**Background**

Schools and colleges teach feedback control with a machine that falls over when the control is wrong. They need a small two-wheeled self-balancing robot car that students can program, drive from a phone and take apart. The maker assembles electronic teaching kits and expects to sell 4,000 a year.

**Goals**

- Balance on two wheels on one axle line, drive, and turn on the spot.
- Carry 2 kg on top, with the load's centre up to 30 mm above the carrying surface.
- Reach 0.8 m/s on a level floor, also with a low battery.
- Climb a 15° ramp up to 2 m long with the full load.
- Run for 2 hours on one charge.
- Resolve wheel rotation to 0.5° or finer.
- Let students see the working parts and add their own sensors.
- Survive a battery put in the wrong way round.

**Constraints**

- At most 250 mm wide, 110 mm front to back and 155 mm high, wires included.
- At most 1.1 kg with battery, without load.
- At least 15 mm of clearance under the body for cables and door strips.
- Each wheel's drive must withstand 0.98 N·m at the wheel, as when a student holds or forces it.
- The controller is the Uno R3 board that schools already own: 68.6 × 53.3 mm, standard header pattern, USB reachable when assembled.
- 11.1 V nominal supply, charged in the car by the schools' 12.6 V, 1 A charger.
- Wheels must fit the 12 mm hexagon drive with M4 fixing used on 1:10 model cars.
- Dry indoor use on hard floors and thin carpet.
- Assembly is bench work with hand tools, a soldering iron and a small arbor press. Mounting-hole layouts change between school years, so changing them must not need a new tool.

## Design

**1. What the wheels must deliver**

I plan for a 0.95 kg car, so 2.95 kg loaded.

- Ramp: 2.95 × 9.81 × sin 15° × 0.033 m / 2 = 0.12 N·m per wheel, on a 66 mm tyre.
- Lean: I take 10° as a hard working lean. The load's centre is 138 mm above the axle. I estimate the body as 0.87 kg at 45 mm. Then (2 × 0.138 + 0.87 × 0.045) × 9.81 × sin 10° = 0.54 N·m, or 0.27 N·m per wheel.
- Forced wheel: 0.98 N·m, which sizes the gears and shaft but not the motor.

**2. Motor and ratio**

Each wheel has a 12 V brushed motor of 11,000 rpm and a 30:1 spur gearbox. At 0.0104 N·m/A and 85 % efficiency, one ampere gives 0.0104 × 30 × 0.85 = 0.265 N·m at the wheel.

| Condition | Current | Wheel torque |
|---|---|---|
| Rated | 0.36 A | 0.098 N·m (motor maker's figure) |
| Held by the resettable fuse | 1.1 A | 0.29 N·m |
| Stall, for a moment | 2.8 A | 0.74 N·m |

The lean case is less than a tenth under 0.29 N·m, on an estimated efficiency; but a lean is brief, and for a moment the motor has up to 0.74 N·m. With 20:1 the same current gives only 0.19 N·m. With 50:1 the car makes about 0.6 m/s at the 9.4 V cut-off, which is too slow. At 30:1 it makes 367 × 9.4/12 × 0.207 m / 60 = 0.99 m/s unloaded.

**3. Shaft below the gearbox centre**

The output shaft sits 7 mm below the gearbox centre, so the motor rides above the axle. The lowest point, the bracket's round foot, is then 33 + 7 − 20 = 20 mm off the floor. A shaft on the centre line would leave 13 mm, and a shaft above it 6 mm. Both fail the 15 mm limit.

The motors lie end to end under the base. Their encoder magnets are 39 mm apart, which lets each motor move inward far enough to thread its 19.5 mm of shaft through the bracket.

**4. Three open decks, battery above**

The 61.5 × 75 mm battery holder doesn't fit in the gap between the motors. It goes on the middle deck, with the electronics below it and the load above.

The decks are 4 mm clear acrylic, 154 × 81 mm, on brass standoffs. A metal sheet would hide the works. With 20 N at mid-span the top deck, between its two strap slots, sees 20 × 144/4 / 195 mm³ = 3.7 MPa and sags 1.0 mm; a 3 mm deck would sag 2.4 mm. Its 25 mm standoffs hold it 5.2 mm above the cells. With 20 mm ones the gap would be 0.2 mm, and a central load above about 4 N would rest partly on the cells; one set down hard could damage a cell and start a fire.

The holder's lips reach only the outer cells, and loosely. So a bar of 2 mm clear acrylic runs slantwise 0.2 mm above all three and keeps them in when the car falls over. It stands on the middle deck on two 20 mm standoffs, in bracket holes that are free there. The 3 mm between bar and top deck take the deck's 1.0 mm of sag and the load's 1.5 mm strap. Laser cutting lets the hole pattern change without a tool. Base and middle deck share one pattern with twelve spare holes. The brackets cover eight of them on the base and the battery holder covers four on the middle deck, so twelve in all stay free for students' sensors.

**5. Gearbox**

Four stages of module 0.5 (10:25, 12:24, 12:24, 12:36) fit in 37 × 22 mm. Two fixed pins carry three cluster gears, the first and third sharing a pin.

- At 0.98 N·m the last mesh carries 0.98/0.009 = 109 N. One output tooth loaded at its tip sees about 165 MPa. The mating 12-tooth pinion sees about 210 MPa at its root and is case-hardened. The third gear's wheel is worse off than the output gear: 54 N on 2.4 mm of width, about 210 MPa. A sintered copper steel that yields above 300 MPa serves for both; its grade is still to be specified.
- The second pinion overlaps the output gear by 0.44 mm in plan. A boss on the front plate stops it 0.55 mm short of that gear.
- The end plates are die-cast zinc, because they combine bosses, pillars and screw seats. Their bores are cut afterwards in one set-up, which keeps the gear centres true.
- The sleeve between the plates is clear polycarbonate, 0.5 mm thick. The pillars carry the load, and a steel sleeve would hide the gears.

**6. Wheel support**

The wheel overhangs on a 6 mm steel shaft in two oil-filled bronze bushes. Half the loaded weight, 14.5 N, acts 20.7 mm outside the clip groove: 300 N·mm on a 5 mm section is 24 MPa. With the wheel forced at 0.98 N·m, the tooth load raises the worst bending stress to about 110 MPa, at the clip groove behind the output gear. C45 steel bears both: it yields at about 340 MPa, and the steady 24 MPa, even tripled by the groove's notch, stays below a fatigue limit of over 200 MPa.

A brass coupling turns the shaft's flat into the 12 mm hexagon. The ABS rim takes a rubber tyre over a foam ring. Its beads snap into grooves, so no glue is needed.

The bracket is 2 mm steel, pierced and bent, with its flange bolted under the base.

**7. Electronics and current limits**

The Uno hangs under a carrier board with its USB socket at the rear edge. Inertial sensor, motor driver and Bluetooth radio plug in on top. The charging socket stands at the right edge. At the left edge an eight-way socket gives students 5 V, ground, I²C and the free pins D6 to D9. It opens sideways, because an upright one would leave only 10 mm under the middle deck for plugs and wires.

The driver bears 1.2 A steadily and 3.2 A at peak. Reversing at speed would draw 4.9 A, so a limiter holds each bridge below 2.9 A and a resettable fuse ends a stall. Each encoder has 11 pulses on the motor shaft: 11 × 4 × 30 = 1,320 counts per wheel turn, or 0.27°.

**8. Battery**

Three protected 18650 cells in series match the 12.6 V charger. Ribs beside each plus contact let a button through but hold a reversed cell's flat end 0.7 mm off. Conical springs press with (8.5 − 2) × 1.05 = 6.8 N.

**9. Cables**

Each motor has one six-wire cable that runs under the base, up through a deck slot and into the carrier's right edge. The 15 × 6 mm slots pass the 13.9 × 4.6 mm plug. The battery leads wind round the rear right column to a screw terminal. No cable crosses a moving joint.

**Making**

- Decks and cell bar: laser-cut acrylic.
- Brackets, cell links and tags: stamped.
- Gearbox plates: die-cast zinc, then machined.
- Cluster wheels and output gear: sintered, because the die forms the teeth and, in the output gear, the D-bore too.
- Pinions: turned and hobbed.
- Shaft and coupling: turned; the coupling comes from hexagon bar.
- Gearbox sleeve: cut from extruded polycarbonate tube.
- Rim and cell holder: moulded ABS. Tyre: moulded rubber. Foam ring: cut from tube.
- Carrier and encoder boards: etched and soldered.
- Bought: motors, modules, cells, bushes, pins, clips, standoffs, screws, connectors and load straps.
- Volume: 4,000 cars a year suit dies and moulds, whose cost is still to be quoted.

**Assembly and service**

1. Bolt the brackets and lower standoffs to the base.
2. Press the pinion on the motor and screw on the rear plate. Stack and grease the gears, then close with sleeve and front plate. Add the encoder.
3. Screw the gearmotors to the brackets, then fit couplings and wheels.
4. Build up the carrier board, screw it down and plug in the cables.
5. Fit the holder and the cell bar's standoffs to the middle deck, connect the holder's leads, and clamp the deck with the upper standoffs.
6. Insert the cells, then screw on the cell bar and the top deck.

A wheel comes off with one M4 screw. Changing cells means removing the top deck's four screws and the cell bar's two. The gearbox is greased for life.

**Check against the brief**

| Target | Verdict |
|---|---|
| 250 × 110 × 155 mm | Met: 223 × about 91 × 142 mm, over tyres, wires and screw heads |
| 1.1 kg | Met: 0.95 kg (cells and motors 0.28, decks 0.17, the rest 0.50), with 0.15 kg left for the electronics still to be modelled |
| 15 mm clearance | Met: 20 mm |
| 2 kg load | Deck strength met: 3.7 MPa, or 7.4 MPa if let go at once, against about 10 MPa for acrylic under lasting load. Gap over the cells missed if let go at once; balance with the load to be tested |
| 0.8 m/s | To be tested: 0.99 m/s unloaded at cut-off leaves 19 % for load and for balancing |
| 15° ramp, 2 m | To be tested: 0.12 N·m is above the 0.098 N·m rating but well under 0.29 N·m, so short climbs only |
| 2 hours | To be tested: 2.0 Ah / 0.82 A = 2.4 h at rated load |
| 0.5° resolution | Missed when the wheel reverses: the encoder steps are 0.27°, but about 1.5° of gear play lies between encoder and wheel |
| 0.98 N·m at the wheel | To be tested: the last two meshes' teeth hold by working; press fits, set screws and tyre beads still have to be tried |
| Reversed cell | Met: no contact, 0.7 mm gap |
| Uno, charger, hexagon drive | Met for the Uno (R3 header pattern, USB open at the rear) and the hexagon drive (12 mm, M4). To be tested for the charger: the socket takes the common 5.5 × 2.1 mm plug, which must be tried on the schools' charger |
| Balance, drive and turn, on hard floor and carpet | To be tested, with the control program tuned |
| Driving from a phone | Open: the HC-06 radio pairs with Android phones, but iPhones don't take its serial profile. Either a Bluetooth Low Energy module replaces it, or the buyer must confirm Android only |
| New hole layouts without a new tool | Met: the decks are laser-cut |
| Bench assembly | Met: press fits and rivets on the arbor press, the rest with hand tools and solder |
| Visible works, extra sensors | Met: wheels, motors and boards are open to view and the gears show through clear sleeves. Sensors have twelve free holes and a socket with 5 V, ground, I²C and four free pins |

**Weak spots**

- Backlash is an estimated 1.5° at the wheel, several times the encoder step. The control program must tolerate it. To resolve 0.5°, a second sensor must read each coupling itself, at its own I²C address so that the free pins stay with the students. Its kind, its room beside the bracket and its wires beyond the six-wire cable are still to be worked out. The model below doesn't have it, and this holds up its release.
- Two battery leads allow no cell balancing; the fullest cell ends the charge. The cells must be supplied matched, and repeated charging must show that the 2 hours last.
- A 2 kg load let go all at once makes the top deck sag twice as far, 2.0 mm. With the strap that takes 3.5 mm, but bar and cells leave only 3.2 mm, so a load set down hard can still strike the cells through the bar. The top deck therefore needs taller standoffs: 30 mm ones leave 8.2 mm and make the car 147 mm high. They aren't drawn yet, and a drop test on dummy cells must confirm them before release. Until then loads must be set down gently.
- There is no brake and no emergency stop. The slide switch cuts the drives. It has a place on the carrier but is still to be modelled, as are the regulator, 9.4 V cut-off, fuses and current sensors there. A car that falls over would throw off a loose load while the wheels race on. So a hook-and-loop strap, 20 mm wide and 1.5 mm thick, packed with each car but not in the model yet, runs through two slots in the top deck and over the load. The program stops both motors past 30° of lean, where a loaded car needs 1.55 N·m and even both motors at stall give only 1.48 N·m.

design.py (build123d, millimetres) builds the pieces and their assembly, and ends with product, the parts list, where each made piece names the folder of its shop programs. Its other words: bodies: what moves as one, the first standing still; joins: how the copies of a body hold; joints: a tree, each at 0 in the pose drawn; couples: gears, screws, belts and cables; rolls: how it runs on the floor; cables: drawn only; order: each copy with the way it comes from, and how far; show: about six seconds of the product at work; along: threaded on before the wire is fixed; carries: the load of its use; yearly: how many are made in a year; spec: the ratings, loads, sizes and flows of such a product; drives: what moves each axis; tools: tool points with their payload; balances: it walks, flies, swims or balances; tolerances: datums, sizes and fits that matter, by piece. Part 1 of 2:

FILE: design.py
"""Two-wheeled car with an Uno controller. x runs along the axle, the front is -y."""
import math
from functools import cache

from build123d import *


# ---- Wheels
TYRE_D, TYRE_W = 66, 26.5
WIDTH = 223  # over the tyres
AXLE_Z, WHEEL_X = TYRE_D / 2, (WIDTH - TYRE_W) / 2
TREAD_PITCHES, TREAD_DEPTH, TREAD_RIB, SHOULDER_R = 25, 0.8, 1.5, 4
SIDEWALL_RINGS, RING_W, RING_DEPTH = (54, 56), 0.6, 0.2
TYRE_INSIDE_D, BEAD_W, BEAD_STRETCH, BEAD_SQUEEZE = 61, 2.4, 0.5, 0.3  # each bead is stretched 2 % and squeezed 11 % in its groove
RIM_D, RIM_W, RIM_FLANGE, RIM_LIP, RIM_STEP = 52, 26, 1.8, 1.1, 0.7
RIM_SEAT_D, RIM_BORE, BEAD_RIB = 48.4, 45.2, 1.2
SPOKES, SPOKE_HUB_W, SPOKE_RIM_W, SPOKE_KNEE_R = 10, 3.4, 4.3, 20.5
HUB_D, HUB_NOSE_D, HUB_RECESS_D, HUB_WEB, HUB_SOCKET = 17, 10.6, 7.6, 2, 5
HEX_AF, HEX_PLAY = 12, 0.2  # 12 mm hexagon wheel drive of 1:10 model cars
FOAM_W, FOAM_BORE = 14, 47.4  # stretched on to the rim
COUPLING_L, COUPLING_D, COUPLING_NECK, COUPLING_BORE_L = 18, 11, 11, 13.5
SET_SCREW_Z = (3.5, 8.2)

# ---- Frame
DECK_L, DECK_W, DECK_T, DECK_R = 154, 81, 4, 5
COLUMN_X, COLUMN_Y, LONG_POST, UPPER_POST, SHIELD_POST = 72, 35.5, 40, 25, 20
POST_AF, POST_THREAD, POST_STUD = 4.7, 8, 8
M3_HOLE, M2_HOLE, HEAD_SINK = 3.2, 2.2, 0.15
FLAT_HEADS = {2: (3.8, 1.2), 2.5: (4.7, 1.5), 3: (5.5, 1.65)}  # across and high, ISO 7046
CABLE_SLOT_X, CABLE_SLOT_Y, CABLE_SLOT_L, CABLE_SLOT_W = 61, 24.5, 15, 6
STRAP_SLOT_Y, STRAP_SLOT_L, STRAP_SLOT_W = 33.5, 22, 4  # for a 20 mm strap over the load
SPARE_X, SPARE_Y, TWIN_PITCH = (55, 69), 8, 5  # holes for extras: at both ends, and a pair in the middle of each long side
BRACKET_T, BRACKET_W, BRACKET_R, BRACKET_CORNER = 2, 40, 1.5, 2
BRACKET_RISE, BRACKET_REACH = 24, 37  # from the gearbox's centre and from its face
BRACKET_BOLTS, BRACKET_BOLT_Y, BRACKET_SLOT = (8, 32), 15, 12.6

# ---- Gearbox, 37 mm type: six M3 on a 31 mm circle, 6 mm D shaft 7 mm off centre
GEARBOX_X, GEARBOX_D, GEARBOX_L, SHAFT_OFFSET = 73, 37, 22, 7
MOUNT_CIRCLE, MOUNT_SCREWS, BOSS_D, BOSS_H = 31, 6, 12, 4.5
SHAFT_D, SHAFT_OVER_FLAT, SHAFT_OUT, SHAFT_FLAT_L = 6, 5.5, 19.5, 12
SLEEVE_T, PLATE_LIP, FRONT_T, REAR_T, SLEEVE_PLAY = 0.5, 1, 3.5, 3, 0.2
PILLAR_R, PILLAR_D, PILLAR_ANGLES, PILLAR_THREAD = 15, 5, (90, 210, 330), 6
PIN_D, PIN_L, PIN_FLOOR, CLUSTER_BORE = 3, 20, 0.8, 3.04
PIN_BOSS_D, STOP_BOSS_D, GEAR_FLOAT = 4.3, 5, 0.15
THRUST_WASHER = (3.1, 5, 0.5)  # bore, outside, thickness; between the first and third gear
FRONT_BUSH, REAR_BUSH = (6, 8, 8), (3, 5, 3)  # bore, outside, length
RUN_PLAY, PRESS, END_FLOAT = 0.03, 0.02, 0.1
GEAR_PRESS, SPIGOT_PRESS = 0.015, 0.02  # on the diameter: the output gear on its shaft, a cluster's wheel on its pinion
SEAT_D, SEAT_OVER_FLAT, SEAT_RELIEF_R, SHAFT_WAIST_D = 5, 4.2, 0.4, 4.9
SEAT_FLAT_BAND = 0.01  # plus or minus, on the flat that drives from the output gear
SHAFT_CLIP, GEAR_CLIP, CLIP_GROOVE_W, SHIM_T = (5, 11), (4, 9), 0.75, 0.5  # groove and outside, DIN 6799
MODULE, BACKLASH = 0.5, 0.04
FIRST_SHIFT, SHIFT = 0.35, 0.4  # pinions' teeth are shifted out and wheels' teeth in
MOTOR_TEETH, PINION_TEETH, OUTPUT_TEETH = 10, 12, 36  # 10:25, 12:24, 12:24, 12:36 = 1:30
FIRST_TEETH, MIDDLE_TEETH, WHEEL_W, SHORT_PINION, LONG_PINION, PINION_SPIGOT = 25, 24, 2.4, 3.3, 6.3, 5.5
CLUSTER_Z = (-18.7, -15.6, -12.45)
PINION_W, PINION_Z, OUTPUT_W, OUTPUT_Z = 3, -19.3, 5, -9.2
PIN_B_ANGLE = 152  # seen from pin A

# ---- Motor, 520 size, and its encoder
CAN_D, CAN_L, CAN_T, CAN_FACE, CAP_L = 33, 20.5, 0.8, 2, 3.5
KEY_ANGLES, KEY_SIZE = (0, 130, 230), 2.5
MOTOR_BOSS_D, MOTOR_BOSS_H, MOTOR_SCREW_R, MOTOR_SCREW_ANGLES = 6.5, 2, 8.5, (150, 330)
MOTOR_SHAFT_D, MOTOR_BUSH_D, ROTOR_D, STACK_Z, STACK_L, COMMUTATOR_D = 2, 5, 23, -14, 9, 6
TAB_Y, TAB_W, TAB_T = 11.5, 2, 0.4
PCB_T, ENCODER_BORE, MAGNET_D, MAGNET_T, MAGNET_GAP = 1.6, 6, 14, 4, 1.8
HALL_R, HALL_ANGLES = 6.5, (127, 233)  # a quarter pitch apart on the 11-pair magnet

# ---- Connectors
PITCH, PIN_SQUARE, PIN_HOLE, PIN_TAIL, PIN_OUT = 2.54, 0.64, 1, 3, 6  # 0.1 inch headers
BAR_H, SOCKET_H = 2.5, 8.5
PH_WAYS, PH_PITCH, PH_HOLE, PH_W, PH_H, PH_BACK, PH_FRONT = 6, 2, 0.75, 13.9, 4.8, 1.35, 6.25  # JST PH, side entry
PH_PLUG_OUT, ENCODER_SOCKET_X = 1.5, 9

# ---- Shield and what plugs into it
SHIELD_L, SHIELD_W, SHIELD_R, SHIELD_HOLE_X, SHIELD_HOLE_Y = 103, 78, 4, 47.5, 35
UNO_CORNER = (-27.4, 33)
UNO_ROWS = ((27.94, 2.54, 8), (50.8, 2.54, 6), (18.8, 50.8, 10), (45.72, 50.8, 8))  # first pin and ways, Arduino Uno R3 pattern
IMU_AT, IMU_W, IMU_L, IMU_HOLE = (-33, 0), 16, 21, (-12, 7.6)
DRIVER_AT, DRIVER_ROWS, DRIVER_SIZE = (5.5, -6), 15.24, 20.4
RADIO_AT, RADIO_L, RADIO_W, RADIO_RISE, RADIO_DROOP = (30, -28), 37, 16, 5.5, 7
MOTOR_SOCKETS = ((42.5, -22.5), (42.5, -7.4))
JACK_AT, TERMINAL_AT, SWITCH_AT = (50, 5), (45, 17.6), (32, 33)
JACK_L, JACK_W, JACK_H, JACK_AXIS = 14, 9, 11, 6.5
JACK_TAGS = ((-13.5, 0, 0.4, 2.6), (-7.7, 0, 0.4, 2.6), (-10.7, 4.5, 2.6, 0.4))  # x and y from the mouth, length, width
SENSOR_AT = (-41.5, -17)  # pin row of the students' socket, whose mouth lies at the left edge
TERMINAL_PITCH, TERMINAL_HOLE, TERMINAL_D, TERMINAL_H, CLAMP_W, CLAMP_H, CLAMP_Z = 5, 1.3, 9, 12, 3.4, 7, 1.2

# ---- Holder for three protected 18650 cells
CELL_D, CELL_PITCH = 18.4, 20
CELL_L, BUTTON_D, BUTTON_H = 68.5, 6.6, 1.2  # with its protection board and button top
HOLDER_W, HOLDER_L, HOLDER_H, HOLDER_R, HOLDER_EDGE_R = 61.5, 75, 19.7, 5, 0.6
HOLDER_SIDE, HOLDER_END, HOLDER_FLOOR, HOLDER_DRAFT = 1.4, 1.5, 1.4, 0.6
LIP_X, LIP_FROM, LIP_TO = 27.5, 13, 30
CELL_BAR_W, CELL_BAR_T = 12, 2
NOTCH_W, NOTCH_DEPTH = 18, 5.5
DIVIDER_H, DIVIDER_L, SADDLE_W, SADDLE_Y = 4, 44, 12, 18
GUARD_H, GUARD_T, GUARD_X, GUARD_RAMP = 1.8, 1.1, 4.8, 20  # ribs beside each plus contact: off the wall, thick, off the cell's axis, lead-in angle
EYELET_D, EYELET_WALL, EYELET_HOLE, EYELET_ROLL, EYELET_RECESS_D, EYELET_RECESS = 3, 0.4, 3.1, 4.4, 7.4, 0.5
DOME_D, DOME_H, DOME_EDGE, FLANGE_D = 5.8, 0.7, 0.15, 4.6  # heads of the plus eyelets and of the springs' eyelets
LINK_SLOT_W, LINK_SLOT_H, LEAD_HOLE_AT, LEAD_HOLE_D = 1.2, 7.6, (11.5, 4.4), 5
STRIP_T, STRIP_W, TAG_L, TAG_W, TAG_HOLE = 0.4, 6.4, 7.5, 3.8, 1.5
SPRING_WIRE, SPRING_EYE, SPRING_NECK_R, SPRING_FLARE, SPRING_COILS, SPRING_FREE = 0.6, 3.2, 2.7, 0.9, 2.5, 8.5  # flare: radius gained a turn

# ---- Sizes that follow
MOTOR_Z = AXLE_Z + SHAFT_OFFSET
BASE_Z = MOTOR_Z + BRACKET_RISE
BASE_TOP = BASE_Z + DECK_T
MIDDLE_Z = BASE_TOP + LONG_POST
HOLDER_Z = MIDDLE_Z + DECK_T
TOP_Z = HOLDER_Z + UPPER_POST
SHIELD_Z = BASE_TOP + SHIELD_POST
SHIELD_TOP = SHIELD_Z + PCB_T
MODULE_Z = SHIELD_TOP + SOCKET_H + BAR_H
CELL_Z = HOLDER_FLOOR + CELL_D / 2
END_Y = HOLDER_L / 2 - HOLDER_END
SPRING_L = 2 * (END_Y - STRIP_T) - DOME_H - CELL_L
COUPLING_Z = SHAFT_OUT + 0.5 - COUPLING_BORE_L
HUB_SEAT_Z = GEARBOX_X + COUPLING_Z + COUPLING_L - WHEEL_X
REAR_Z, ROOM_Z = -GEARBOX_L, REAR_T - GEARBOX_L
SLEEVE_L = GEARBOX_L - 2 * PLATE_LIP - SLEEVE_PLAY  # the pillars seat before it does
SPIGOT_D = GEARBOX_D - 2 * SLEEVE_T - SLEEVE_PLAY
SHAFT_END, SHAFT_SHOULDER, CLIP_Z = REAR_Z + 0.3, ROOM_Z + 0.3, BOSS_H + END_FLOAT
GEAR_CLIP_Z = OUTPUT_Z - END_FLOAT - CLIP_GROOVE_W
ENCODER_Z = REAR_Z - CAN_L - CAP_L
ROTOR_END = -CAN_L - CAP_L - PCB_T - MAGNET_GAP - MAGNET_T
UP, DOWN = (Align.CENTER, Align.CENTER, Align.MIN), (Align.CENTER, Align.CENTER, Align.MAX)


def polar(radius, angle, centre=(0, 0)):
    return centre[0] + radius * math.cos(math.radians(angle)), centre[1] + radius * math.sin(math.radians(angle))


def slope(angle):
    return math.tan(math.radians(angle))


def countersink(d, sink=0):
    """Diameter of the 90 degree seat that takes a flat head flush, or so much deeper."""
    return round(d + 2 * (FLAT_HEADS[d][1] + sink), 2)


def corners(x, y):
    return [(a * x, b * y) for a in (-1, 1) for b in (-1, 1)]


def row(ways, x=0, y=0, pitch=PITCH):
    """Pins of a row along y, about its middle."""
    return [(x, y + (k - (ways - 1) / 2) * pitch) for k in range(ways)]


def centre_distance(a, b):
    return MODULE * (a + b) / 2


# Pin A carries the first and third cluster and meshes with rotor and output gear; pin B carries the second.
OUTPUT_AT = (0, -SHAFT_OFFSET)
FIRST_CENTRES, LAST_CENTRES = centre_distance(MOTOR_TEETH, FIRST_TEETH), centre_distance(PINION_TEETH, OUTPUT_TEETH)
PIN_A = polar(FIRST_CENTRES, math.degrees(math.asin((LAST_CENTRES**2 - FIRST_CENTRES**2 - SHAFT_OFFSET**2) / (2 * FIRST_CENTRES * SHAFT_OFFSET))))
PIN_B = polar(centre_distance(PINION_TEETH, MIDDLE_TEETH), PIN_B_ANGLE, PIN_A)
CLUSTER_AT = (PIN_A, PIN_B, PIN_A)
MOUNT_HOLES = [polar(MOUNT_CIRCLE / 2, 360 * k / MOUNT_SCREWS) for k in range(MOUNT_SCREWS)]
PILLARS = [polar(PILLAR_R, a) for a in PILLAR_ANGLES]
MOTOR_HOLES = [polar(MOTOR_SCREW_R, a) for a in MOTOR_SCREW_ANGLES]
COLUMNS, SHIELD_HOLES = corners(COLUMN_X, COLUMN_Y), corners(SHIELD_HOLE_X, SHIELD_HOLE_Y)
BOLTS = [p for back in BRACKET_BOLTS for p in corners(GEARBOX_X - back, BRACKET_BOLT_Y)]
HOLDER_HOLES = [(-CELL_PITCH, 0), (CELL_PITCH, 0)]
BAR_POSTS = [(way * (GEARBOX_X - BRACKET_BOLTS[1]), way * BRACKET_BOLT_Y) for way in (-1, 1)]  # bracket holes, free on the middle deck
DECK_HOLES = COLUMNS + SHIELD_HOLES + BOLTS + HOLDER_HOLES + [p for x in SPARE_X for p in corners(x, SPARE_Y)] + corners(TWIN_PITCH / 2, COLUMN_Y)
PLUS_CONTACTS = ((0, -1, 1), (-CELL_PITCH, 1, 1), (CELL_PITCH, 1, -1))  # x, front or rear wall, and the side to which the link or tag leaves
CABLE_SLOTS = corners(CABLE_SLOT_X, CABLE_SLOT_Y)
UNO_PINS = [[(x + k * PITCH, y) for k in range(ways)] for x, y, ways in UNO_ROWS]
HEADER_PINS = [[(UNO_CORNER[0] + y, UNO_CORNER[1] - x) for x, y in pins] for pins in UNO_PINS]
DRIVER_SOCKETS = [(DRIVER_AT[0] + a * DRIVER_ROWS / 2, DRIVER_AT[1]) for a in (-1, 1)]
IMU_POST_AT = (IMU_AT[0] + IMU_HOLE[0], IMU_AT[1] + IMU_HOLE[1])


def turned(points):
    """A half section of (radius, z) points, to revolve about z."""
    with BuildSketch(Plane.XZ) as section:
        with BuildLine():
            Polyline(*points, close=True)
        make_face()
    return section.sketch


# ================================================================ Frame
def make_top_deck():
    with BuildPart() as deck:
        with BuildSketch():
            RectangleRounded(DECK_L, DECK_W, DECK_R)
            with Locations((0, STRAP_SLOT_Y), (0, -STRAP_SLOT_Y)):
                RectangleRounded(STRAP_SLOT_L, STRAP_SLOT_W, 1, mode=Mode.SUBTRACT)
            with Locations(*COLUMNS):
                Circle(M3_HOLE / 2, mode=Mode.SUBTRACT)
        extrude(amount=DECK_T)
    return deck.part


def make_deck():
    """Base and middle deck share one hole pattern."""
    with BuildPart() as deck:
        with BuildSketch():
            RectangleRounded(DECK_L, DECK_W, DECK_R)
            with Locations(*DECK_HOLES):
                Circle(M3_HOLE / 2, mode=Mode.SUBTRACT)
            with Locations(*CABLE_SLOTS):  # a motor plug passes through
                RectangleRounded(CABLE_SLOT_L, CABLE_SLOT_W, 1, mode=Mode.SUBTRACT)
        extrude(amount=DECK_T)
    return deck.part


def make_motor_bracket():
    """The gearbox's face lies on z = 0; the flange runs back over the motor."""
    under = BRACKET_RISE - BRACKET_T
    with BuildPart() as bracket:
        with BuildSketch(Plane.YZ) as section:
            with BuildLine():
                Polyline((0, 0), (under, 0), (under, -BRACKET_REACH), (BRACKET_RISE, -BRACKET_REACH), (BRACKET_RISE, BRACKET_T), (0, BRACKET_T), close=True)
            make_face()
            fillet(section.vertices().sort_by_distance((under, 0, 0))[0], BRACKET_R)
            fillet(section.vertices().sort_by_distance((BRACKET_RISE, BRACKET_T, 0))[0], BRACKET_R + BRACKET_T)
        extrude(amount=BRACKET_W / 2, both=True)
        fillet(bracket.edges().filter_by(Axis.Y).group_by(Axis.Z)[0], BRACKET_CORNER)
        Cylinder(BRACKET_W / 2, BRACKET_T, align=UP)
        with BuildSketch():  # the boss fits either end of the slot
            SlotCenterToCenter(2 * SHAFT_OFFSET, BRACKET_SLOT, rotation=90)
        extrude(amount=BRACKET_T, mode=Mode.SUBTRACT)
        with Locations(*[(x, y, BRACKET_T) for x, y in MOUNT_HOLES]):
            CounterSinkHole(M3_HOLE / 2, countersink(3) / 2, BRACKET_T, 90)
        with Locations(*[(a * BRACKET_BOLT_Y, under, -back) for a in (-1, 1) for back in BRACKET_BOLTS]):
            Cylinder(M3_HOLE / 2, 3 * BRACKET_T, rotation=(90, 0, 0), mode=Mode.SUBTRACT)
    return bracket.part


def make_standoff(length, stud=0):
    with BuildPart() as post:
        with BuildSketch():
            RegularPolygon(POST_AF / 2, 6, major_radius=False)
        extrude(amount=length)
        revolve(turned([(0, 0), (POST_AF / 2, 0), (POST_AF, 1.4), (POST_AF, length - 1.4), (POST_AF / 2, length), (0, length)]), Axis.Z, mode=Mode.INTERSECT)
        with Locations((0, 0, length)):
            Cylinder(1.5, POST_THREAD, align=DOWN, mode=Mode.SUBTRACT)
        if stud:
            revolve(turned([(0, 0), (1.5, 0), (1.5, 0.35 - stud), (1.15, -stud), (0, -stud)]), Axis.Z)
        else:
            Cylinder(1.5, POST_THREAD, align=UP, mode=Mode.SUBTRACT)
    return post.part


# ================================================================ Screws and other standard parts
def make_screw(d, length, head_d, head_h, kind):
    """Cross-recessed: "pan" and "thin" heads stand on z = 0, the top of a "flat" head lies on it."""
    r, rim, tip = d / 2, head_d / 2, 0.12 * d
    head = {"pan": [(rim, 0), (rim, 0.45 * head_h), (0.85 * rim, 0.78 * head_h), (0.57 * rim, head_h), (0, head_h)],
            "thin": [(rim - 0.4, 0), (rim, 0.5 * head_h), (rim, head_h), (0, head_h)],
            "flat": [(rim, rim - r - head_h), (rim, 0), (0, 0)]}[kind]
    with BuildPart() as screw:
        revolve(turned([(0, -length), (r - tip, -length), (r, tip - length), (r, -head_h if kind == "flat" else 0), *head]), Axis.Z)
        top = head[-1][1]
        for plane in (Plane.XZ, Plane.YZ):
            with BuildSketch(plane):
                Polygon((-0.5 * d, top), (-0.1 * d, top - 0.5 * d), (0.1 * d, top - 0.5 * d), (0.5 * d, top), align=None)
            extrude(amount=0.11 * d, both=True, mode=Mode.SUBTRACT)
    return screw.part


def make_nut(d, across_flats, height):
    flat, corner = across_flats / 2, 0.6 * across_flats
    with BuildPart() as nut:
        with BuildSketch():
            RegularPolygon(flat, 6, major_radius=False)
        extrude(amount=height)
        revolve(turned([(d / 2, 0), (flat, 0), (corner, 0.35), (corner, height - 0.35), (flat, height), (d / 2, height)]), Axis.Z, mode=Mode.INTERSECT)
    return nut.part


def make_set_screw():
    with BuildPart() as screw:
        revolve(turned([(0, 0), (1.5, 0), (1.5, -2.65), (1.15, -3), (0, -3)]), Axis.Z)
        with BuildSketch():
            RegularPolygon(0.75, 6, major_radius=False)
        extrude(amount=-1.2, mode=Mode.SUBTRACT)
    return screw.part


def make_ring(bore, outside, length, edge=0):
    """Bushes, shims and washers."""
    with BuildPart() as ring:
        Cylinder(outside / 2, length, align=UP)
        Cylinder(bore / 2, length, align=UP, mode=Mode.SUBTRACT)
        if edge:
            chamfer(ring.edges().filter_by(GeomType.CIRCLE), edge)
    return ring.part


def make_gear_pin():
    with BuildPart() as pin:
        Cylinder((PIN_D + PRESS / 2) / 2, PIN_L, align=UP)
        chamfer(pin.edges().filter_by(GeomType.CIRCLE), 0.3)
    return pin.part


def make_clip(groove, outside):
    """An E-clip, open toward +x."""
    jaw = 0.42 * groove
    with BuildPart() as clip:
        with BuildSketch():
            Circle(outside / 2)
            Circle(groove / 2, mode=Mode.SUBTRACT)
            Polygon((0, -jaw), (1.5, -jaw), (6, -jaw - 0.8), (6, jaw + 0.8), (1.5, jaw), (0, jaw), align=None, mode=Mode.SUBTRACT)
        extrude(amount=0.7)
    return clip.part


# ================================================================ Gearbox: z along the shaft, 0 at the face, y up
def gear_outline(teeth, shift, round_roots=False):
    """Involute teeth of 20 degrees, one centred on +x. A hob rounds the roots by itself; sintered teeth take theirs from the die."""
    pitch_r = MODULE * teeth / 2
    base, tip, root = pitch_r * math.cos(math.radians(20)), pitch_r + MODULE * (1 + shift), pitch_r - MODULE * (1.25 - shift)
    involute = lambda r: math.tan(math.acos(base / r)) - math.acos(base / r)
    thickness = MODULE * (math.pi / 2 + 2 * shift * slope(20)) - BACKLASH
    half = lambda r: math.degrees(thickness / (2 * pitch_r) + involute(pitch_r) - involute(max(r, base)))
    radii, step = (base, (base + tip) / 2, tip), 360 / teeth
    with BuildSketch() as outline:
        with BuildLine():
            for a in (k * step for k in range(teeth)):
                for side in (-1, 1):
                    ThreePointArc(*[polar(r, a + side * half(r)) for r in radii])
                Line(polar(tip, a - half(tip)), polar(tip, a + half(tip)))
                start, end = a + half(base), a + step - half(base)
                if round_roots:
                    ThreePointArc(polar(base, start), polar(root, a + step / 2), polar(base, end))
                else:
                    Polyline(polar(base, start), polar(root, start), polar(root, end), polar(base, end))
        make_face()
    return outline.sketch


def d_bore():
    """The output gear's bore, with its flat toward +y and a round relief in both corners."""
    flat = SEAT_OVER_FLAT - SEAT_D / 2
    corner = math.sqrt((SEAT_D / 2) ** 2 - flat**2)
    with BuildSketch() as outline:
        Circle(SEAT_D / 2)
        with Locations((0, SEAT_OVER_FLAT)):
            Rectangle(SEAT_D, SEAT_D, mode=Mode.SUBTRACT)
        with Locations(*[(way * (corner - SEAT_RELIEF_R / 4), flat - SEAT_RELIEF_R / 2) for way in (-1, 1)]):
            Circle(SEAT_RELIEF_R)
    return outline.sketch


def make_motor_pinion():
    with BuildPart() as pinion:
        extrude(gear_outline(MOTOR_TEETH, FIRST_SHIFT), PINION_W)
        Cylinder(MOTOR_SHAFT_D / 2, PINION_W, align=UP, mode=Mode.SUBTRACT)  # pressed on the splined end of the rotor's shaft
    return pinion.part


def make_wheel(teeth, shift):
    """The wheel of a cluster gear, pressed on its pinion's spigot."""
    with BuildPart() as wheel:
        extrude(gear_outline(teeth, -shift, round_roots=True), WHEEL_W)
        Cylinder(PINION_SPIGOT / 2, WHEEL_W, align=UP, mode=Mode.SUBTRACT)
    return wheel.part


def make_pinion(width):
    """The pinion of a cluster gear, whose honed bore runs in grease on the pin. Its teeth run on as stubs along the spigot, and these are pressed into the wheel."""
    spigot, length = (PINION_SPIGOT + SPIGOT_PRESS) / 2, WHEEL_W + width
    with BuildPart() as pinion:
        extrude(gear_outline(PINION_TEETH, SHIFT), length)
        revolve(turned([(spigot - 0.15, 0), (spigot, 0.3), (spigot, WHEEL_W), (2 * spigot, WHEEL_W), (2 * spigot, 0)]), Axis.Z, mode=Mode.SUBTRACT)
        Cylinder(CLUSTER_BORE / 2, length, align=UP, mode=Mode.SUBTRACT)
    return pinion.part


def make_first_wheel():
    return make_wheel(FIRST_TEETH, FIRST_SHIFT)


def make_middle_wheel():
    return make_wheel(MIDDLE_TEETH, SHIFT)


def make_short_pinion():
    return make_pinion(SHORT_PINION)


def make_long_pinion():
    return make_pinion(LONG_PINION)


def make_output_gear():
    with BuildPart() as gear:
        extrude(gear_outline(OUTPUT_TEETH, -SHIFT, round_roots=True), OUTPUT_W)
        extrude(d_bore(), OUTPUT_W, mode=Mode.SUBTRACT)
    return gear.part


def shaft_profile():
    """(radius, z) from the rear journal to the tip."""
    rear, waist, seat, front = (REAR_BUSH[0] - RUN_PLAY) / 2, SHAFT_WAIST_D / 2, (SEAT_D + GEAR_PRESS) / 2, (SHAFT_D - RUN_PLAY) / 2
    return [(rear - 0.3, SHAFT_END), (rear, SHAFT_END + 0.3), (rear, SHAFT_SHOULDER), (waist - 0.3, SHAFT_SHOULDER), (waist, SHAFT_SHOULDER + 0.3),
            (waist, OUTPUT_Z), (seat, OUTPUT_Z + 0.5), (seat, OUTPUT_Z + OUTPUT_W), (front, OUTPUT_Z + OUTPUT_W), (front, SHAFT_OUT - 0.5), (front - 0.5, SHAFT_OUT)]


def make_output_shaft():
    """A push on the wheel goes by the outer clip into the boss; a pull by the inner clip, the gear and the shim into the bush."""
    with BuildPart() as shaft:
        revolve(turned([(0, SHAFT_END), *shaft_profile(), (0, SHAFT_OUT)]), Axis.Z)
        for (groove, _), z in ((SHAFT_CLIP, CLIP_Z), (GEAR_CLIP, GEAR_CLIP_Z)):
            revolve(turned([(groove / 2, z), (SHAFT_D, z), (SHAFT_D, z + CLIP_GROOVE_W), (groove / 2, z + CLIP_GROOVE_W)]), Axis.Z, mode=Mode.SUBTRACT)
        with Locations((0, SHAFT_OVER_FLAT, SHAFT_OUT)):  # flat for the set screws
            Box(SHAFT_D, SHAFT_D, SHAFT_FLAT_L, align=DOWN, mode=Mode.SUBTRACT)
        with Locations((0, SEAT_OVER_FLAT, OUTPUT_Z + OUTPUT_W)):  # flat that drives from the gear
            Box(2 * SHAFT_D, SEAT_D, GEARBOX_L, align=DOWN, mode=Mode.SUBTRACT)
    return shaft.part


def cast_countersinks(d, places, z):
    """Seats that the die forms for flat heads, so that these lie under the face."""
    rim = countersink(d, HEAD_SINK) / 2
    with BuildPart() as seats:
        with Locations(*[(x, y, z) for x, y in places]):
            Cone(d / 4, rim, rim - d / 4, align=DOWN)
    return seats.part


def front_plate_casting():
    lip, spigot = GEARBOX_D / 2, SPIGOT_D / 2
    boss_end = CLUSTER_Z[1] + WHEEL_W + SHORT_PINION + GEAR_FLOAT
    with BuildPart() as plate:
        revolve(turned([(0, 0), (lip - 0.03, 0), (lip, -PLATE_LIP), (spigot, -PLATE_LIP), (spigot - 0.06, 0.4 - FRONT_T), (spigot - 0.45, -FRONT_T), (0, -FRONT_T)]), Axis.Z)
        with BuildSketch():
            with Locations(OUTPUT_AT):
                Circle(BOSS_D / 2)
        extrude(amount=BOSS_H, taper=1.5)
        fillet(plate.edges().filter_by(GeomType.CIRCLE).filter_by_position(Axis.Z, -0.1, 0.1).sort_by(SortBy.RADIUS)[0], 0.35)
        with Locations((*PIN_B, -FRONT_T)):  # stops the second gear 0.55 short of the output gear, whose teeth its pinion overlaps in plan
            Cone(STOP_BOSS_D / 2, STOP_BOSS_D / 2 + 0.2, -FRONT_T - boss_end, align=DOWN)
        add(cast_countersinks(2, PILLARS, 0), mode=Mode.SUBTRACT)
    return plate.part


def make_front_plate():
    with BuildPart() as plate:
        add(front_plate_casting())
        with Locations(Pos(*OUTPUT_AT, -FRONT_T) * Rot(180, 0, 0)):
            CounterSinkHole(FRONT_BUSH[1] / 2, FRONT_BUSH[1] / 2 + 0.3, None, 90)
        with Locations((*PIN_A, -PIN_FLOOR), (*PIN_B, -PIN_FLOOR)):  # blind, so that a pin can't walk out
            Cylinder((PIN_D + 0.05) / 2, GEARBOX_L, align=DOWN, mode=Mode.SUBTRACT)
        with Locations(*MOUNT_HOLES):  # M3
            Hole(1.5)
        with Locations(*PILLARS):
            Hole(M2_HOLE / 2)
    return plate.part


def rear_plate_casting():
    """z = 0 lies on the motor."""
    lip, spigot = GEARBOX_D / 2, SPIGOT_D / 2
    with BuildPart() as plate:
        revolve(turned([(0, 0), (lip - 0.03, 0), (lip, PLATE_LIP), (spigot, PLATE_LIP), (spigot - 0.05, REAR_T - 0.3), (spigot - 0.35, REAR_T), (0, REAR_T)]), Axis.Z)
        with BuildSketch(Plane.XY.offset(REAR_T)):
            with Locations(*PILLARS):
                Circle(PILLAR_D / 2)
        extrude(amount=GEARBOX_L - REAR_T - FRONT_T, taper=0.8)
        with Locations((*PIN_A, REAR_T)):  # thrust faces of the first and second gear
            Cone(PIN_BOSS_D / 2 + 0.1, PIN_BOSS_D / 2, CLUSTER_Z[0] - END_FLOAT / 2 - ROOM_Z, align=UP)
        with Locations((*PIN_B, REAR_T)):
            Cone(PIN_BOSS_D / 2 + 0.1, PIN_BOSS_D / 2, CLUSTER_Z[1] - END_FLOAT / 2 - ROOM_Z, align=UP)
        add(cast_countersinks(3, MOTOR_HOLES, REAR_T), mode=Mode.SUBTRACT)
    return plate.part


def make_rear_plate():
    with BuildPart() as plate:
        add(rear_plate_casting())
        Hole(MOTOR_BOSS_D / 2)  # pilot for the motor's boss
        with Locations((*OUTPUT_AT, REAR_T)):
            CounterSinkHole(REAR_BUSH[1] / 2, REAR_BUSH[1] / 2 + 0.3, None, 90)
        with Locations(PIN_A, PIN_B):
            Hole(PIN_D / 2)
        with Locations(*MOTOR_HOLES):
            Hole(M3_HOLE / 2)
        with Locations(*[(x, y, GEARBOX_L - FRONT_T) for x, y in PILLARS]):  # M2
            Hole(1, PILLAR_THREAD)
    return plate.part


def make_gearbox_sleeve():
    with BuildPart() as sleeve:
        with BuildSketch():
            Circle(GEARBOX_D / 2)
            Circle(GEARBOX_D / 2 - SLEEVE_T, mode=Mode.SUBTRACT)
        extrude(amount=SLEEVE_L)
    return sleeve.part


# ================================================================ Motor, bought whole: z = 0 is the can's face
def make_motor_can():
    r, boss = CAN_D / 2, (MOTOR_BOSS_D - 0.05) / 2
    with BuildPart() as can:
        revolve(turned([(MOTOR_BUSH_D / 2, MOTOR_BOSS_H), (boss - 0.3, MOTOR_BOSS_H), (boss, MOTOR_BOSS_H - 0.3), (boss, 0), (r - 0.8, 0), (r, -0.8), (r, -CAN_L),
                        (r - CAN_T, -CAN_L), (r - CAN_T, -CAN_FACE), (MOTOR_BUSH_D / 2, -CAN_FACE)]), Axis.Z)
        with Locations(*MOTOR_HOLES):  # M3
            Hole(1.5, CAN_FACE)
        with Locations(*[Pos(*polar(r, a), -CAN_L) * Rot(0, 0, a) for a in KEY_ANGLES]):
            Box(4, KEY_SIZE, KEY_SIZE, align=UP, mode=Mode.SUBTRACT)
    return can.part


def make_motor_magnets():
    with BuildPart() as magnets:
        with BuildSketch(Plane.XY.offset(STACK_Z - 2)):
            Circle(CAN_D / 2 - CAN_T)
            Circle(ROTOR_D / 2 + 0.5, mode=Mode.SUBTRACT)
            Rectangle(8, CAN_D, mode=Mode.SUBTRACT)
        extrude(amount=STACK_L + 4)
    return magnets.part


def make_motor_cap():
    r, back = CAN_D / 2, -CAN_L - CAP_L
    with BuildPart() as cap:
        revolve(turned([(MOTOR_BUSH_D / 2, back + 2.5), (r - 2, back + 2.5), (r - 2, 2.5 - CAN_L), (r - CAN_T, 2.5 - CAN_L), (r - CAN_T, -CAN_L), (r, -CAN_L), (r, back),
                        (r - 1.5, back), (r - 1.5, back + 1.5), (4, back + 1.5), (4, back), (MOTOR_BUSH_D / 2, back)]), Axis.Z)
        with BuildSketch(Plane.XY.offset(-CAN_L)):
            with Locations(*[Pos(polar(r - 1, a)) * Rot(0, 0, a) for a in KEY_ANGLES]):
                Rectangle(2, KEY_SIZE)
            Circle(r, mode=Mode.INTERSECT)
        extrude(amount=KEY_SIZE)
        with Locations((0, TAB_Y, back), (0, -TAB_Y, back)):
            Box(TAB_W, TAB_T, CAP_L, align=UP, mode=Mode.SUBTRACT)
    return cap.part


def make_motor_brushes():
    """Two solder tabs, each with its leaf spring and carbon block."""
    z = -CAN_L - 0.4
    with BuildPart() as brushes:
        with Locations((0, TAB_Y, z + 2.4), (0, -TAB_Y, z + 2.4)):
            Box(TAB_W, TAB_T, 2 + CAP_L + PCB_T + 1, align=DOWN)
        with BuildSketch(Plane.XY.offset(z)):
            with PolarLocations(0, 2):
                Polygon((0.5, TAB_Y - 0.2), (5.6, TAB_Y - 1.7), (5.6, -1.2), (5.9, -1.2), (5.9, TAB_Y - 1.5), (0.5, TAB_Y + 0.2), align=None)
            with PolarLocations(COMMUTATOR_D / 2 + 1.4, 2):
                Rectangle(2.7, 2.4)
        extrude(amount=2.4)
    return brushes.part


def make_motor_bushes():
    with BuildPart() as bushes:
        with BuildSketch(Plane.XY.offset(MOTOR_BOSS_H - 2.5), Plane.XY.offset(-CAN_L - CAP_L)):
            Circle(MOTOR_BUSH_D / 2)
            Circle((MOTOR_SHAFT_D + 2 * RUN_PLAY) / 2, mode=Mode.SUBTRACT)
        extrude(amount=2.5)
    return bushes.part


def make_motor_rotor():
    """Shaft and three-pole lamination stack; both ends of the shaft are splined."""
    r, spline, tip = MOTOR_SHAFT_D / 2, (MOTOR_SHAFT_D + PRESS) / 2, PINION_Z + PINION_W - REAR_Z
    with BuildPart() as rotor:
        with BuildSketch(Plane.XY.offset(STACK_Z)):
            Circle(ROTOR_D / 2)
            Circle(ROTOR_D / 2 - 1.6, mode=Mode.SUBTRACT)
            with PolarLocations(ROTOR_D / 2, 3, 60):
                Rectangle(6, 2.5, mode=Mode.SUBTRACT)
            with PolarLocations(5.2, 3):
                Rectangle(10.4, 3.4)
            Circle(3.2)
        extrude(amount=STACK_L)
        revolve(turned([(0, tip), (r - 0.2, tip), (spline, tip - 0.3), (spline, tip - PINION_W), (r, tip - PINION_W), (r, -0.6), (2, -0.6), (2, STACK_Z), (r, STACK_Z),
                        (r, ROTOR_END + MAGNET_T), (spline, ROTOR_END + MAGNET_T), (spline, ROTOR_END + 0.3), (r - 0.2, ROTOR_END), (0, ROTOR_END)]), Axis.Z)
    return rotor.part


def make_motor_winding():
    """Three coils and the commutator."""
    with BuildPart() as winding:
        for angle in (0, 120, 240):
            with BuildSketch(Plane((*polar(3.4, angle), STACK_Z + STACK_L / 2), (*polar(1, angle + 90), 0), (*polar(1, angle), 0))):
                RectangleRounded(8.4, STACK_L + 4.4, 2.4)
                Rectangle(3.4, STACK_L, mode=Mode.SUBTRACT)
            extrude(amount=5.4)
        r, end = MOTOR_SHAFT_D / 2, -CAN_L - 0.9
        revolve(turned([(r, STACK_Z), (4.5, STACK_Z), (4.5, STACK_Z - 3), (COMMUTATOR_D / 2, STACK_Z - 3), (COMMUTATOR_D / 2, end), (r, end)]), Axis.Z)
    return winding.part


# ================================================================ Encoder and connectors
def make_encoder_board():
    with BuildPart() as board:
        with BuildSketch():
            Circle(CAN_D / 2)
            Circle(ENCODER_BORE / 2, mode=Mode.SUBTRACT)
            with Locations((0, TAB_Y), (0, -TAB_Y)):
                SlotOverall(TAB_W + 0.4, TAB_T + 0.4, mode=Mode.SUBTRACT)
            with Locations(*row(PH_WAYS, ENCODER_SOCKET_X, pitch=PH_PITCH)):
                Circle(PH_HOLE / 2, mode=Mode.SUBTRACT)
        extrude(amount=PCB_T)
    return board.part


def make_encoder_magnet():
    with BuildPart() as magnet:
        Cylinder(MAGNET_D / 2, MAGNET_T, align=UP)
        Cylinder(MOTOR_SHAFT_D / 2, MAGNET_T, align=UP, mode=Mode.SUBTRACT)
        chamfer(magnet.edges().filter_by(GeomType.CIRCLE), 0.3)
    return magnet.part


def make_cable_socket():
    """Origin: the middle of the pin row on the board; the mouth faces +x."""
    with BuildPart() as socket:
        with Locations(((PH_FRONT - PH_BACK) / 2, 0, 0)):
            Box(PH_FRONT + PH_BACK, PH_W, PH_H, align=UP)
        with Locations((PH_FRONT, 0, PH_H / 2)):
            Box(10, PH_W - 1.4, PH_H - 1.2, mode=Mode.SUBTRACT)
        with Locations((PH_FRONT, 0, PH_H)):  # keyway
            Box(8, 6, 2, mode=Mode.SUBTRACT)
        with Locations(*row(PH_WAYS, pitch=PH_PITCH)):
            Box(0.5, 0.5, PCB_T + 1.2, align=DOWN)
    return socket.part


def make_cable_plug():
    with BuildPart() as plug:
        with Locations((PH_FRONT - 2.5, 0, PH_H / 2)):
            Box(5, PH_W - 1.4 + PRESS, PH_H - 1.2)
        chamfer(plug.faces().sort_by(Axis.X)[0].edges(), 0.3)
        with Locations((PH_FRONT - 1.8, 0, PH_H - 0.4)):  # key
            Box(3.6, 5.8, 0.8)
        with Locations((PH_FRONT + PH_PLUG_OUT / 2, 0, PH_H / 2 + 0.1)):
            Box(PH_PLUG_OUT, PH_W, PH_H - 0.2)
        with Locations(*[(x, y, PH_H / 2) for x, y in row(PH_WAYS, PH_FRONT + PH_PLUG_OUT, pitch=PH_PITCH)]):
            Box(2, 1.4, 1.8, mode=Mode.SUBTRACT)
    return plug.part


def make_battery_terminal():
    """Origin: between its two pins, on the board; the mouths face +x."""
    with BuildPart() as terminal:
        Box(TERMINAL_D, 2 * TERMINAL_PITCH, TERMINAL_H, align=UP)
        with Locations(*row(2, pitch=TERMINAL_PITCH)):
            with Locations(((TERMINAL_D - CLAMP_W) / 2, 0, CLAMP_Z)):
                Box(TERMINAL_D, CLAMP_W, CLAMP_H, align=UP, mode=Mode.SUBTRACT)
            with Locations((0, 0, TERMINAL_H)):
                Cylinder(CLAMP_W / 2, TERMINAL_H - CLAMP_H, align=DOWN, mode=Mode.SUBTRACT)
            Cylinder(0.5, CLAMP_Z, align=UP, mode=Mode.SUBTRACT)
    return terminal.part


def make_terminal_clamps():
    """Cage, screw and pin of each pole."""
    with BuildPart() as clamps:
        with Locations(*[(x, y, CLAMP_Z) for x, y in row(2, pitch=TERMINAL_PITCH)]):
            Box(CLAMP_W, CLAMP_W, CLAMP_H, align=UP)
            Cylinder(CLAMP_W / 2 - 0.1, TERMINAL_H - CLAMP_Z - 1, align=UP)
            Cylinder(0.5, CLAMP_Z + PIN_TAIL, align=DOWN)
            with Locations((0, 0, 2.3)):
                Box(CLAMP_W, 2.2, 2.6, mode=Mode.SUBTRACT)
            with Locations((0, 0, TERMINAL_H - CLAMP_Z - 1)):
                Box(CLAMP_W, 0.6, 1.6, mode=Mode.SUBTRACT)
    return clamps.part


def make_charging_socket():
    """Origin: under the middle of its mouth, on the board; the mouth faces +x."""
    with BuildPart() as socket:
        Box(JACK_L, JACK_W, JACK_H, align=(Align.MAX, Align.CENTER, Align.MIN))
        with Locations((0, 0, JACK_AXIS)):
            Cylinder(3.2, 18, rotation=(0, 90, 0), mode=Mode.SUBTRACT)
        with Locations((-5.2, 0, JACK_AXIS)):
            Cylinder(1, 8, rotation=(0, 90, 0))
        add(blocks(*[(x, y, -PIN_TAIL, length, width, PIN_TAIL + 2) for x, y, length, width in JACK_TAGS]))
    return socket.part


def make_sensor_socket():
    """Origin: the middle of the pin row on the board; the mouth faces -x. From -y to +y: 5 V, GND, SDA, SCL, D6, D7, D8, D9."""
    with BuildPart() as socket:
        with Locations((-1.5, 0, 0)):
            Box(SOCKET_H, 8 * PITCH, BAR_H, align=(Align.MAX, Align.CENTER, Align.MIN))
        with Locations(*[(x, y, BAR_H / 2) for x, y in row(8, -1.5 - SOCKET_H)]):
            Box(2 * PIN_OUT, PIN_SQUARE, PIN_SQUARE, mode=Mode.SUBTRACT)
        with Locations(*[(x, y, BAR_H / 2) for x, y in row(8, 0.3)]):
            Box(2.5, 0.6, 0.6, align=(Align.MAX, Align.CENTER, Align.CENTER))
        with Locations(*[(x, y, BAR_H / 2) for x, y in row(8)]):
            Box(0.6, 0.6, BAR_H / 2 + PIN_TAIL, align=DOWN)
    return socket.part


def make_pin_socket(ways):
    with BuildPart() as socket:
        Box(BAR_H, ways * PITCH, SOCKET_H, align=UP)
        with Locations(*row(ways)):
            Box(0.6, 0.6, PIN_TAIL, align=DOWN)
        with Locations(*[(x, y, SOCKET_H) for x, y in row(ways)]):
            Box(PIN_SQUARE - PRESS, PIN_SQUARE - PRESS, PIN_OUT + 0.5, align=DOWN, mode=Mode.SUBTRACT)
    return socket.part


def header_bars(rows, height=BAR_H, grip=0):
    """The plastic strips of pin rows, standing on z = 0."""
    with BuildPart() as bars:
        with BuildSketch():
            for (x0, y0), *_, (x1, y1) in rows:
                with Locations(((x0 + x1) / 2, (y0 + y1) / 2)):
                    RectangleRounded(abs(x1 - x0) + BAR_H, abs(y1 - y0) + BAR_H, 0.3)
            with Locations(*sum(rows, [])):
                Rectangle(PIN_SQUARE - grip, PIN_SQUARE - grip, mode=Mode.SUBTRACT)
        extrude(amount=height)
    return bars.part


def header_pins(rows, low=-PIN_OUT, high=BAR_H + PIN_TAIL):
    with BuildPart() as pins:
        with Locations(*[(x, y, low) for x, y in sum(rows, [])]):
            Box(PIN_SQUARE, PIN_SQUARE, high - low, align=UP)
    return pins.part


def blocks(*boxes):
    """Parts on a bought board, each (x, y, z, length, width, height)."""
    with BuildPart() as parts:
        for x, y, z, length, width, height in boxes:
            with Locations((x, y, z)):
                Box(length, width, height, align=UP)
    return parts.part


# ================================================================ Shield, controller and modules
def make_shield():
    pins = sum(HEADER_PINS, []) + row(8, *IMU_AT) + row(8, *SENSOR_AT) + row(4, *RADIO_AT) + [p for at in DRIVER_SOCKETS for p in row(8, *at)]
    with BuildPart() as board:
        with BuildSketch():
            RectangleRounded(SHIELD_L, SHIELD_W, SHIELD_R)
            with Locations(*SHIELD_HOLES, IMU_POST_AT):
                Circle(M3_HOLE / 2, mode=Mode.SUBTRACT)
            with Locations(*pins):
                Circle(PIN_HOLE / 2, mode=Mode.SUBTRACT)
            with Locations(*[p for at in MOTOR_SOCKETS for p in row(PH_WAYS, *at, PH_PITCH)]):
                Circle(PH_HOLE / 2, mode=Mode.SUBTRACT)
            for x, y, length, width in JACK_TAGS:
                with Locations((JACK_AT[0] + x, JACK_AT[1] + y)):
                    RectangleRounded(length + 0.6, width + 0.6, 0.4, mode=Mode.SUBTRACT)
            with Locations(*row(2, *TERMINAL_AT, TERMINAL_PITCH)):
                Circle(TERMINAL_HOLE / 2, mode=Mode.SUBTRACT)
        extrude(amount=PCB_T)
    return board.part


def make_controller_board():
    """Arduino Uno R3 outline; its top face is z = 0."""
    with BuildPart() as board:
        with BuildSketch():
            Polygon((0, 0), (66, 0), (66, 2.5), (68.6, 5.1), (68.6, 37.8), (66, 40.4), (66, 51.8), (64.5, 53.3), (0, 53.3), align=None)
            with Locations((14, 2.5), (15.2, 50.8), (66, 7.6), (66, 35.6)):
                Circle(M3_HOLE / 2, mode=Mode.SUBTRACT)
        extrude(amount=-PCB_T)
    return board.part


def make_controller_sockets():
    with BuildPart() as parts:
        add(header_bars(UNO_PINS, SOCKET_H, PRESS))
        add(blocks((46.4, 16.4, 0, 35.6, 10, 4), (46.4, 16.4, 4, 34.8, 7, 3.6),  # processor in its socket
                   (5, 7.6, 0, 13.6, 9, 10.5), (7.5, 17.5, 0, 3.5, 6.5, 1.6), (20, 34.5, 0, 5, 5, 1),  # power socket, regulator, USB bridge
                   (64.9, 27.9, 0, 5, 7.6, BAR_H), (6, 49.5, 0, 6, 6, 3.5)))  # programming header, reset button
        with Locations((-1.8, 7.6, 6.3)):
            Cylinder(3.2, 18, rotation=(0, 90, 0), mode=Mode.SUBTRACT)
        with Locations((3.5, 7.6, 6.3)):
            Cylinder(1, 8, rotation=(0, 90, 0))
    return parts.part


def make_controller_metalwork():
    with BuildPart() as parts:
        add(blocks((1.8, 38.1, 0, 16.2, 12, 10.6), (19, 26, 0, 11, 4.5, 3.5), (64, 41, 0, 1.3, 2, 1)))  # USB-B socket, crystal, lamp
        with Locations((-6.3, 38.1, 5.6)):
            Box(17, 8.5, 7.8, mode=Mode.SUBTRACT)
        with Locations((-1.5, 38.1, 5.6)):
            Box(8, 5.6, 3.2)
        with Locations((18, 9), (24.8, 9)):  # capacitors
            Cylinder(3.15, 5.8, align=UP)
        add(header_pins([row(3, 63.6, 27.9), row(3, 66.2, 27.9)], BAR_H, SOCKET_H))
        add(header_pins(UNO_PINS, -PCB_T - 1.4, -PCB_T))
    return parts.part


def module_board(length, width, middle_x, rows, holes=()):
    """A plug-in module's board, on its header strips."""
    with BuildPart() as board:
        with BuildSketch(Plane.XY.offset(BAR_H)):
            with Locations((middle_x, 0)):
                RectangleRounded(length, width, 1)
            with Locations(*sum(rows, [])):
                Rectangle(PIN_SQUARE, PIN_SQUARE, mode=Mode.SUBTRACT)
            for hole in holes:
                with Locations(hole):
                    Circle(M3_HOLE / 2, mode=Mode.SUBTRACT)
        extrude(amount=PCB_T)
    return board.part


DRIVER_PINS = [row(8, -DRIVER_ROWS / 2), row(8, DRIVER_ROWS / 2)]
MODULE_TOP = BAR_H + PCB_T


def make_imu_board():
    """GY-521, chips up, its header on the +x edge: VCC, GND, SCL, SDA, XDA, XCL, AD0, INT from -y to +y."""
    return module_board(IMU_W, IMU_L, 1.5 - IMU_W / 2, [row(8)], [IMU_HOLE, (IMU_HOLE[0], -IMU_HOLE[1])])


def make_imu_chips():
    with BuildPart() as parts:
        add(header_bars([row(8)]))
        add(blocks((-6.5, 0, MODULE_TOP, 4, 4, 0.9), (-6, -7, MODULE_TOP, 1.6, 2.9, 1.1), (-11.5, 0, MODULE_TOP, 1.6, 3.2, 1.6), (-5.5, 6, MODULE_TOP, 2, 1.2, 0.8)))
    return parts.part


def make_driver_board():
    """TB6612FNG module, chip up, channel A toward -y. From -y to +y: VM, VCC, GND, AO1, AO2, BO2, BO1, GND at +x; PWMA, AIN2, AIN1, STBY, BIN1, BIN2, PWMB, GND at -x."""
    return module_board(DRIVER_SIZE, DRIVER_SIZE, 0, DRIVER_PINS)


def make_driver_chips():
    with BuildPart() as parts:
        add(header_bars(DRIVER_PINS))
        add(blocks((0, 2, MODULE_TOP, 5.6, 7.8, 1.3), (0, -6.5, MODULE_TOP, 6, 3.2, 2.5)))
    return parts.part


RADIO_LEAN = Pos(0, 0, RADIO_RISE) * Rot(0, RADIO_DROOP, 0)


def make_radio_board():
    with BuildPart() as board:
        with Locations(RADIO_LEAN * Pos(RADIO_L / 2 - 2, 0, 0)):
            Box(RADIO_L, RADIO_W, 1.2, align=UP)
        add(header_pins([row(4)], 0, 2 * RADIO_RISE), mode=Mode.SUBTRACT)
    return board.part


def make_radio_shield():
    """The radio's own small board in its sleeve, under the carrier."""
    with BuildPart() as radio:
        with Locations(RADIO_LEAN * Pos(RADIO_L / 2 + 1, 0, 0)):
            Box(27, 13, 2, align=DOWN)
    return radio.part


# ================================================================ Wheel: z along the axle, outward, 0 at the tyre's middle
def make_coupling():
    with BuildPart() as coupling:
        with BuildSketch():
            RegularPolygon(HEX_AF / 2, 6, major_radius=False)
        extrude(amount=COUPLING_L)
        r, bore = COUPLING_D / 2, SHAFT_D / 2
        revolve(turned([(bore + 0.3, 0), (r - 0.4, 0), (r, 0.4), (r, COUPLING_NECK), (6, COUPLING_NECK), (7, COUPLING_NECK + 1), (7, COUPLING_L - 1.2), (5.8, COUPLING_L),
                        (2, COUPLING_L), (2, COUPLING_BORE_L), (bore, COUPLING_BORE_L), (bore, 0.3)]), Axis.Z, mode=Mode.INTERSECT)  # M4 in the hexagon end
        with Locations(*[(0, r, z) for z in SET_SCREW_Z]):  # M3
            Cylinder(1.5, COUPLING_D, rotation=(90, 0, 0), mode=Mode.SUBTRACT)
    return coupling.part


SPOKE_FRONT = ((5.6, HUB_SEAT_Z + 2), (12, 7.5), (SPOKE_KNEE_R, RIM_W / 2))  # (radius, z) of the dished spokes

SPOKE_BACK = ((8, HUB_SEAT_Z - 0.5), (14, 4.9), (RIM_BORE / 2 + 0.4, 9.6))


def make_rim():
    face, flange, seat, bore, hub = RIM_W / 2, RIM_D / 2, RIM_SEAT_D / 2, RIM_BORE / 2, HUB_D / 2
    bead_out, bead_in, web = face - RIM_FLANGE, face - RIM_FLANGE - BEAD_W, HUB_SEAT_Z + HUB_WEB
    bed = [(seat, bead_in - 1.5), (seat + BEAD_RIB, bead_in - 1.2), (seat + BEAD_RIB, bead_in - 0.1), (seat, bead_in), (seat, bead_out), (flange, bead_out + 0.1), (flange, face - 0.3), (flange - 0.3, face)]
    with BuildPart() as spoke:
        with BuildSketch(Plane.XZ):
            with BuildLine():
                ThreePointArc(*SPOKE_FRONT)
                Polyline(SPOKE_FRONT[-1], (flange - 0.8, face), (flange - 0.8, face - 1), (bore + 0.4, face - 1), SPOKE_BACK[-1])
                ThreePointArc(*SPOKE_BACK)
                Polyline(SPOKE_BACK[0], (8, web - 1), SPOKE_FRONT[0])
            make_face()
        revolve(axis=Axis.Z)
        with BuildSketch(Plane.XY.offset(face)):
            Polygon((4, SPOKE_HUB_W / 2 - 0.5), (4, 0.5 - SPOKE_HUB_W / 2), (flange, -SPOKE_RIM_W / 2), (flange, SPOKE_RIM_W / 2), align=None)
        extrude(amount=-face, taper=-1.5, mode=Mode.INTERSECT)
    with BuildPart() as rim:
        revolve(turned([*bed, (flange - RIM_LIP, face), (flange - RIM_LIP - 0.2, face - RIM_STEP), (bore + 0.1, face - RIM_STEP), (bore, SPOKE_BACK[-1][1] + 0.2),
                        (bore + 0.4, 0.5 - face), (bore + 0.9, -face), *[(r, -z) for r, z in bed[::-1]]]), Axis.Z)
        revolve(turned([(2.15, HUB_SEAT_Z - HUB_SOCKET), (hub - 0.2, HUB_SEAT_Z - HUB_SOCKET), (hub, HUB_SEAT_Z + 0.5), (hub - 0.1, web - 0.3), (HUB_NOSE_D / 2 + 0.3, web + 0.6),
                        (HUB_NOSE_D / 2, web + 2), (HUB_RECESS_D / 2 + 0.1, web + 2), (HUB_RECESS_D / 2, web), (2.15, web)]), Axis.Z)
        with PolarLocations(0, SPOKES):
            add(spoke.part)
        with BuildSketch(Plane.XY.offset(HUB_SEAT_Z)):
            RegularPolygon((HEX_AF + HEX_PLAY) / 2, 6, major_radius=False)
        extrude(amount=-HUB_SOCKET, taper=-0.6, mode=Mode.SUBTRACT)
    return rim.part


def tread_rib(points):
    """A rib of the tread along (across, around) points."""
    with BuildSketch() as rib:
        with BuildLine():
            Polyline(*points)
            offset(amount=TREAD_RIB / 2, kind=Kind.INTERSECTION)
        make_face()
    return rib.sketch


def tyre_room():
    """Half section of the air inside the tyre and between its beads."""
    bead_in, r = RIM_W / 2 - RIM_FLANGE - BEAD_W, TYRE_INSIDE_D / 2
    side = [(0, bead_in - BEAD_SQUEEZE), (RIM_D / 2 + 0.2, bead_in - BEAD_SQUEEZE), (r - 2, bead_in + 2.4), (r - 0.8, bead_in + 2), (r, bead_in + 0.5)]
    return turned(side + [(a, -z) for a, z in side[::-1]])


@cache
def make_tyre():
    crown, side, floor = TYRE_D / 2, TYRE_W / 2, TYRE_D / 2 - TREAD_DEPTH
    bead, bead_out, edge = RIM_SEAT_D / 2 - BEAD_STRETCH, RIM_W / 2 - RIM_FLANGE, TYRE_W / 2 - 0.45
    with BuildPart() as pitch:  # an S in the middle, a C and a stub on each shoulder
        with BuildSketch(Plane((crown + 1, 0, 0), (0, 0, 1), (1, 0, 0))):
            add(tread_rib([(-5, 2), (-5, -2.9), (1.7, -2.9), (1.7, 0), (-1.7, 0), (-1.7, 2.9), (5, 2.9), (5, -2)]))
            with PolarLocations(0, 2):
                add(tread_rib([(side, 2.7), (8.5, 2.7), (7.7, 1.9), (7.7, -1.9), (8.5, -2.7), (side, -2.7)]))
                add(tread_rib([(10.4, 0), (side, 0)]))
        extrude(amount=-5)
        with BuildSketch(Plane.XZ):
            with BuildLine():
                Polyline((crown - 2.5, edge), (crown - 4, edge), (crown - 4, -edge), (crown - 2.5, -edge))
                for way in (-1, 1):
                    TangentArc((crown, way * 8.4), (crown - 2.5, way * edge), tangent=(0, way))
                Line((crown, -8.4), (crown, 8.4))
            make_face()
        revolve(axis=Axis.Z, mode=Mode.INTERSECT)
    with BuildPart() as tyre:
        wall = [(bead, bead_out), (RIM_D / 2, bead_out + 0.1), (RIM_D / 2, side - 0.5), (RIM_D / 2 + 0.6, side), (floor, side)]
        with BuildSketch(Plane.XZ) as section:
            with BuildLine():
                Polyline(*wall, *[(r, -z) for r, z in wall[::-1]], close=True)
            make_face()
            fillet(section.vertices().group_by(Axis.X)[-1], SHOULDER_R)
        revolve(axis=Axis.Z)
        with PolarLocations(0, TREAD_PITCHES, 180 / TREAD_PITCHES):
            add(pitch.part)
        revolve(tyre_room(), Axis.Z, mode=Mode.SUBTRACT)
        with BuildSketch(Plane.XZ):  # fine rings round both sidewalls
            with Locations(*[(ring / 2, way * side) for ring in SIDEWALL_RINGS for way in (-1, 1)]):
                Polygon((-RING_W / 2, 0), (0, -RING_DEPTH), (RING_W / 2, 0), (0, RING_DEPTH), align=None)
        revolve(axis=Axis.Z, mode=Mode.SUBTRACT)
    return tyre.part


def make_foam_insert():
    with BuildPart() as foam:
        Cylinder(TYRE_INSIDE_D / 2, FOAM_W)
        Cylinder(FOAM_BORE / 2, FOAM_W, mode=Mode.SUBTRACT)
    return foam.part
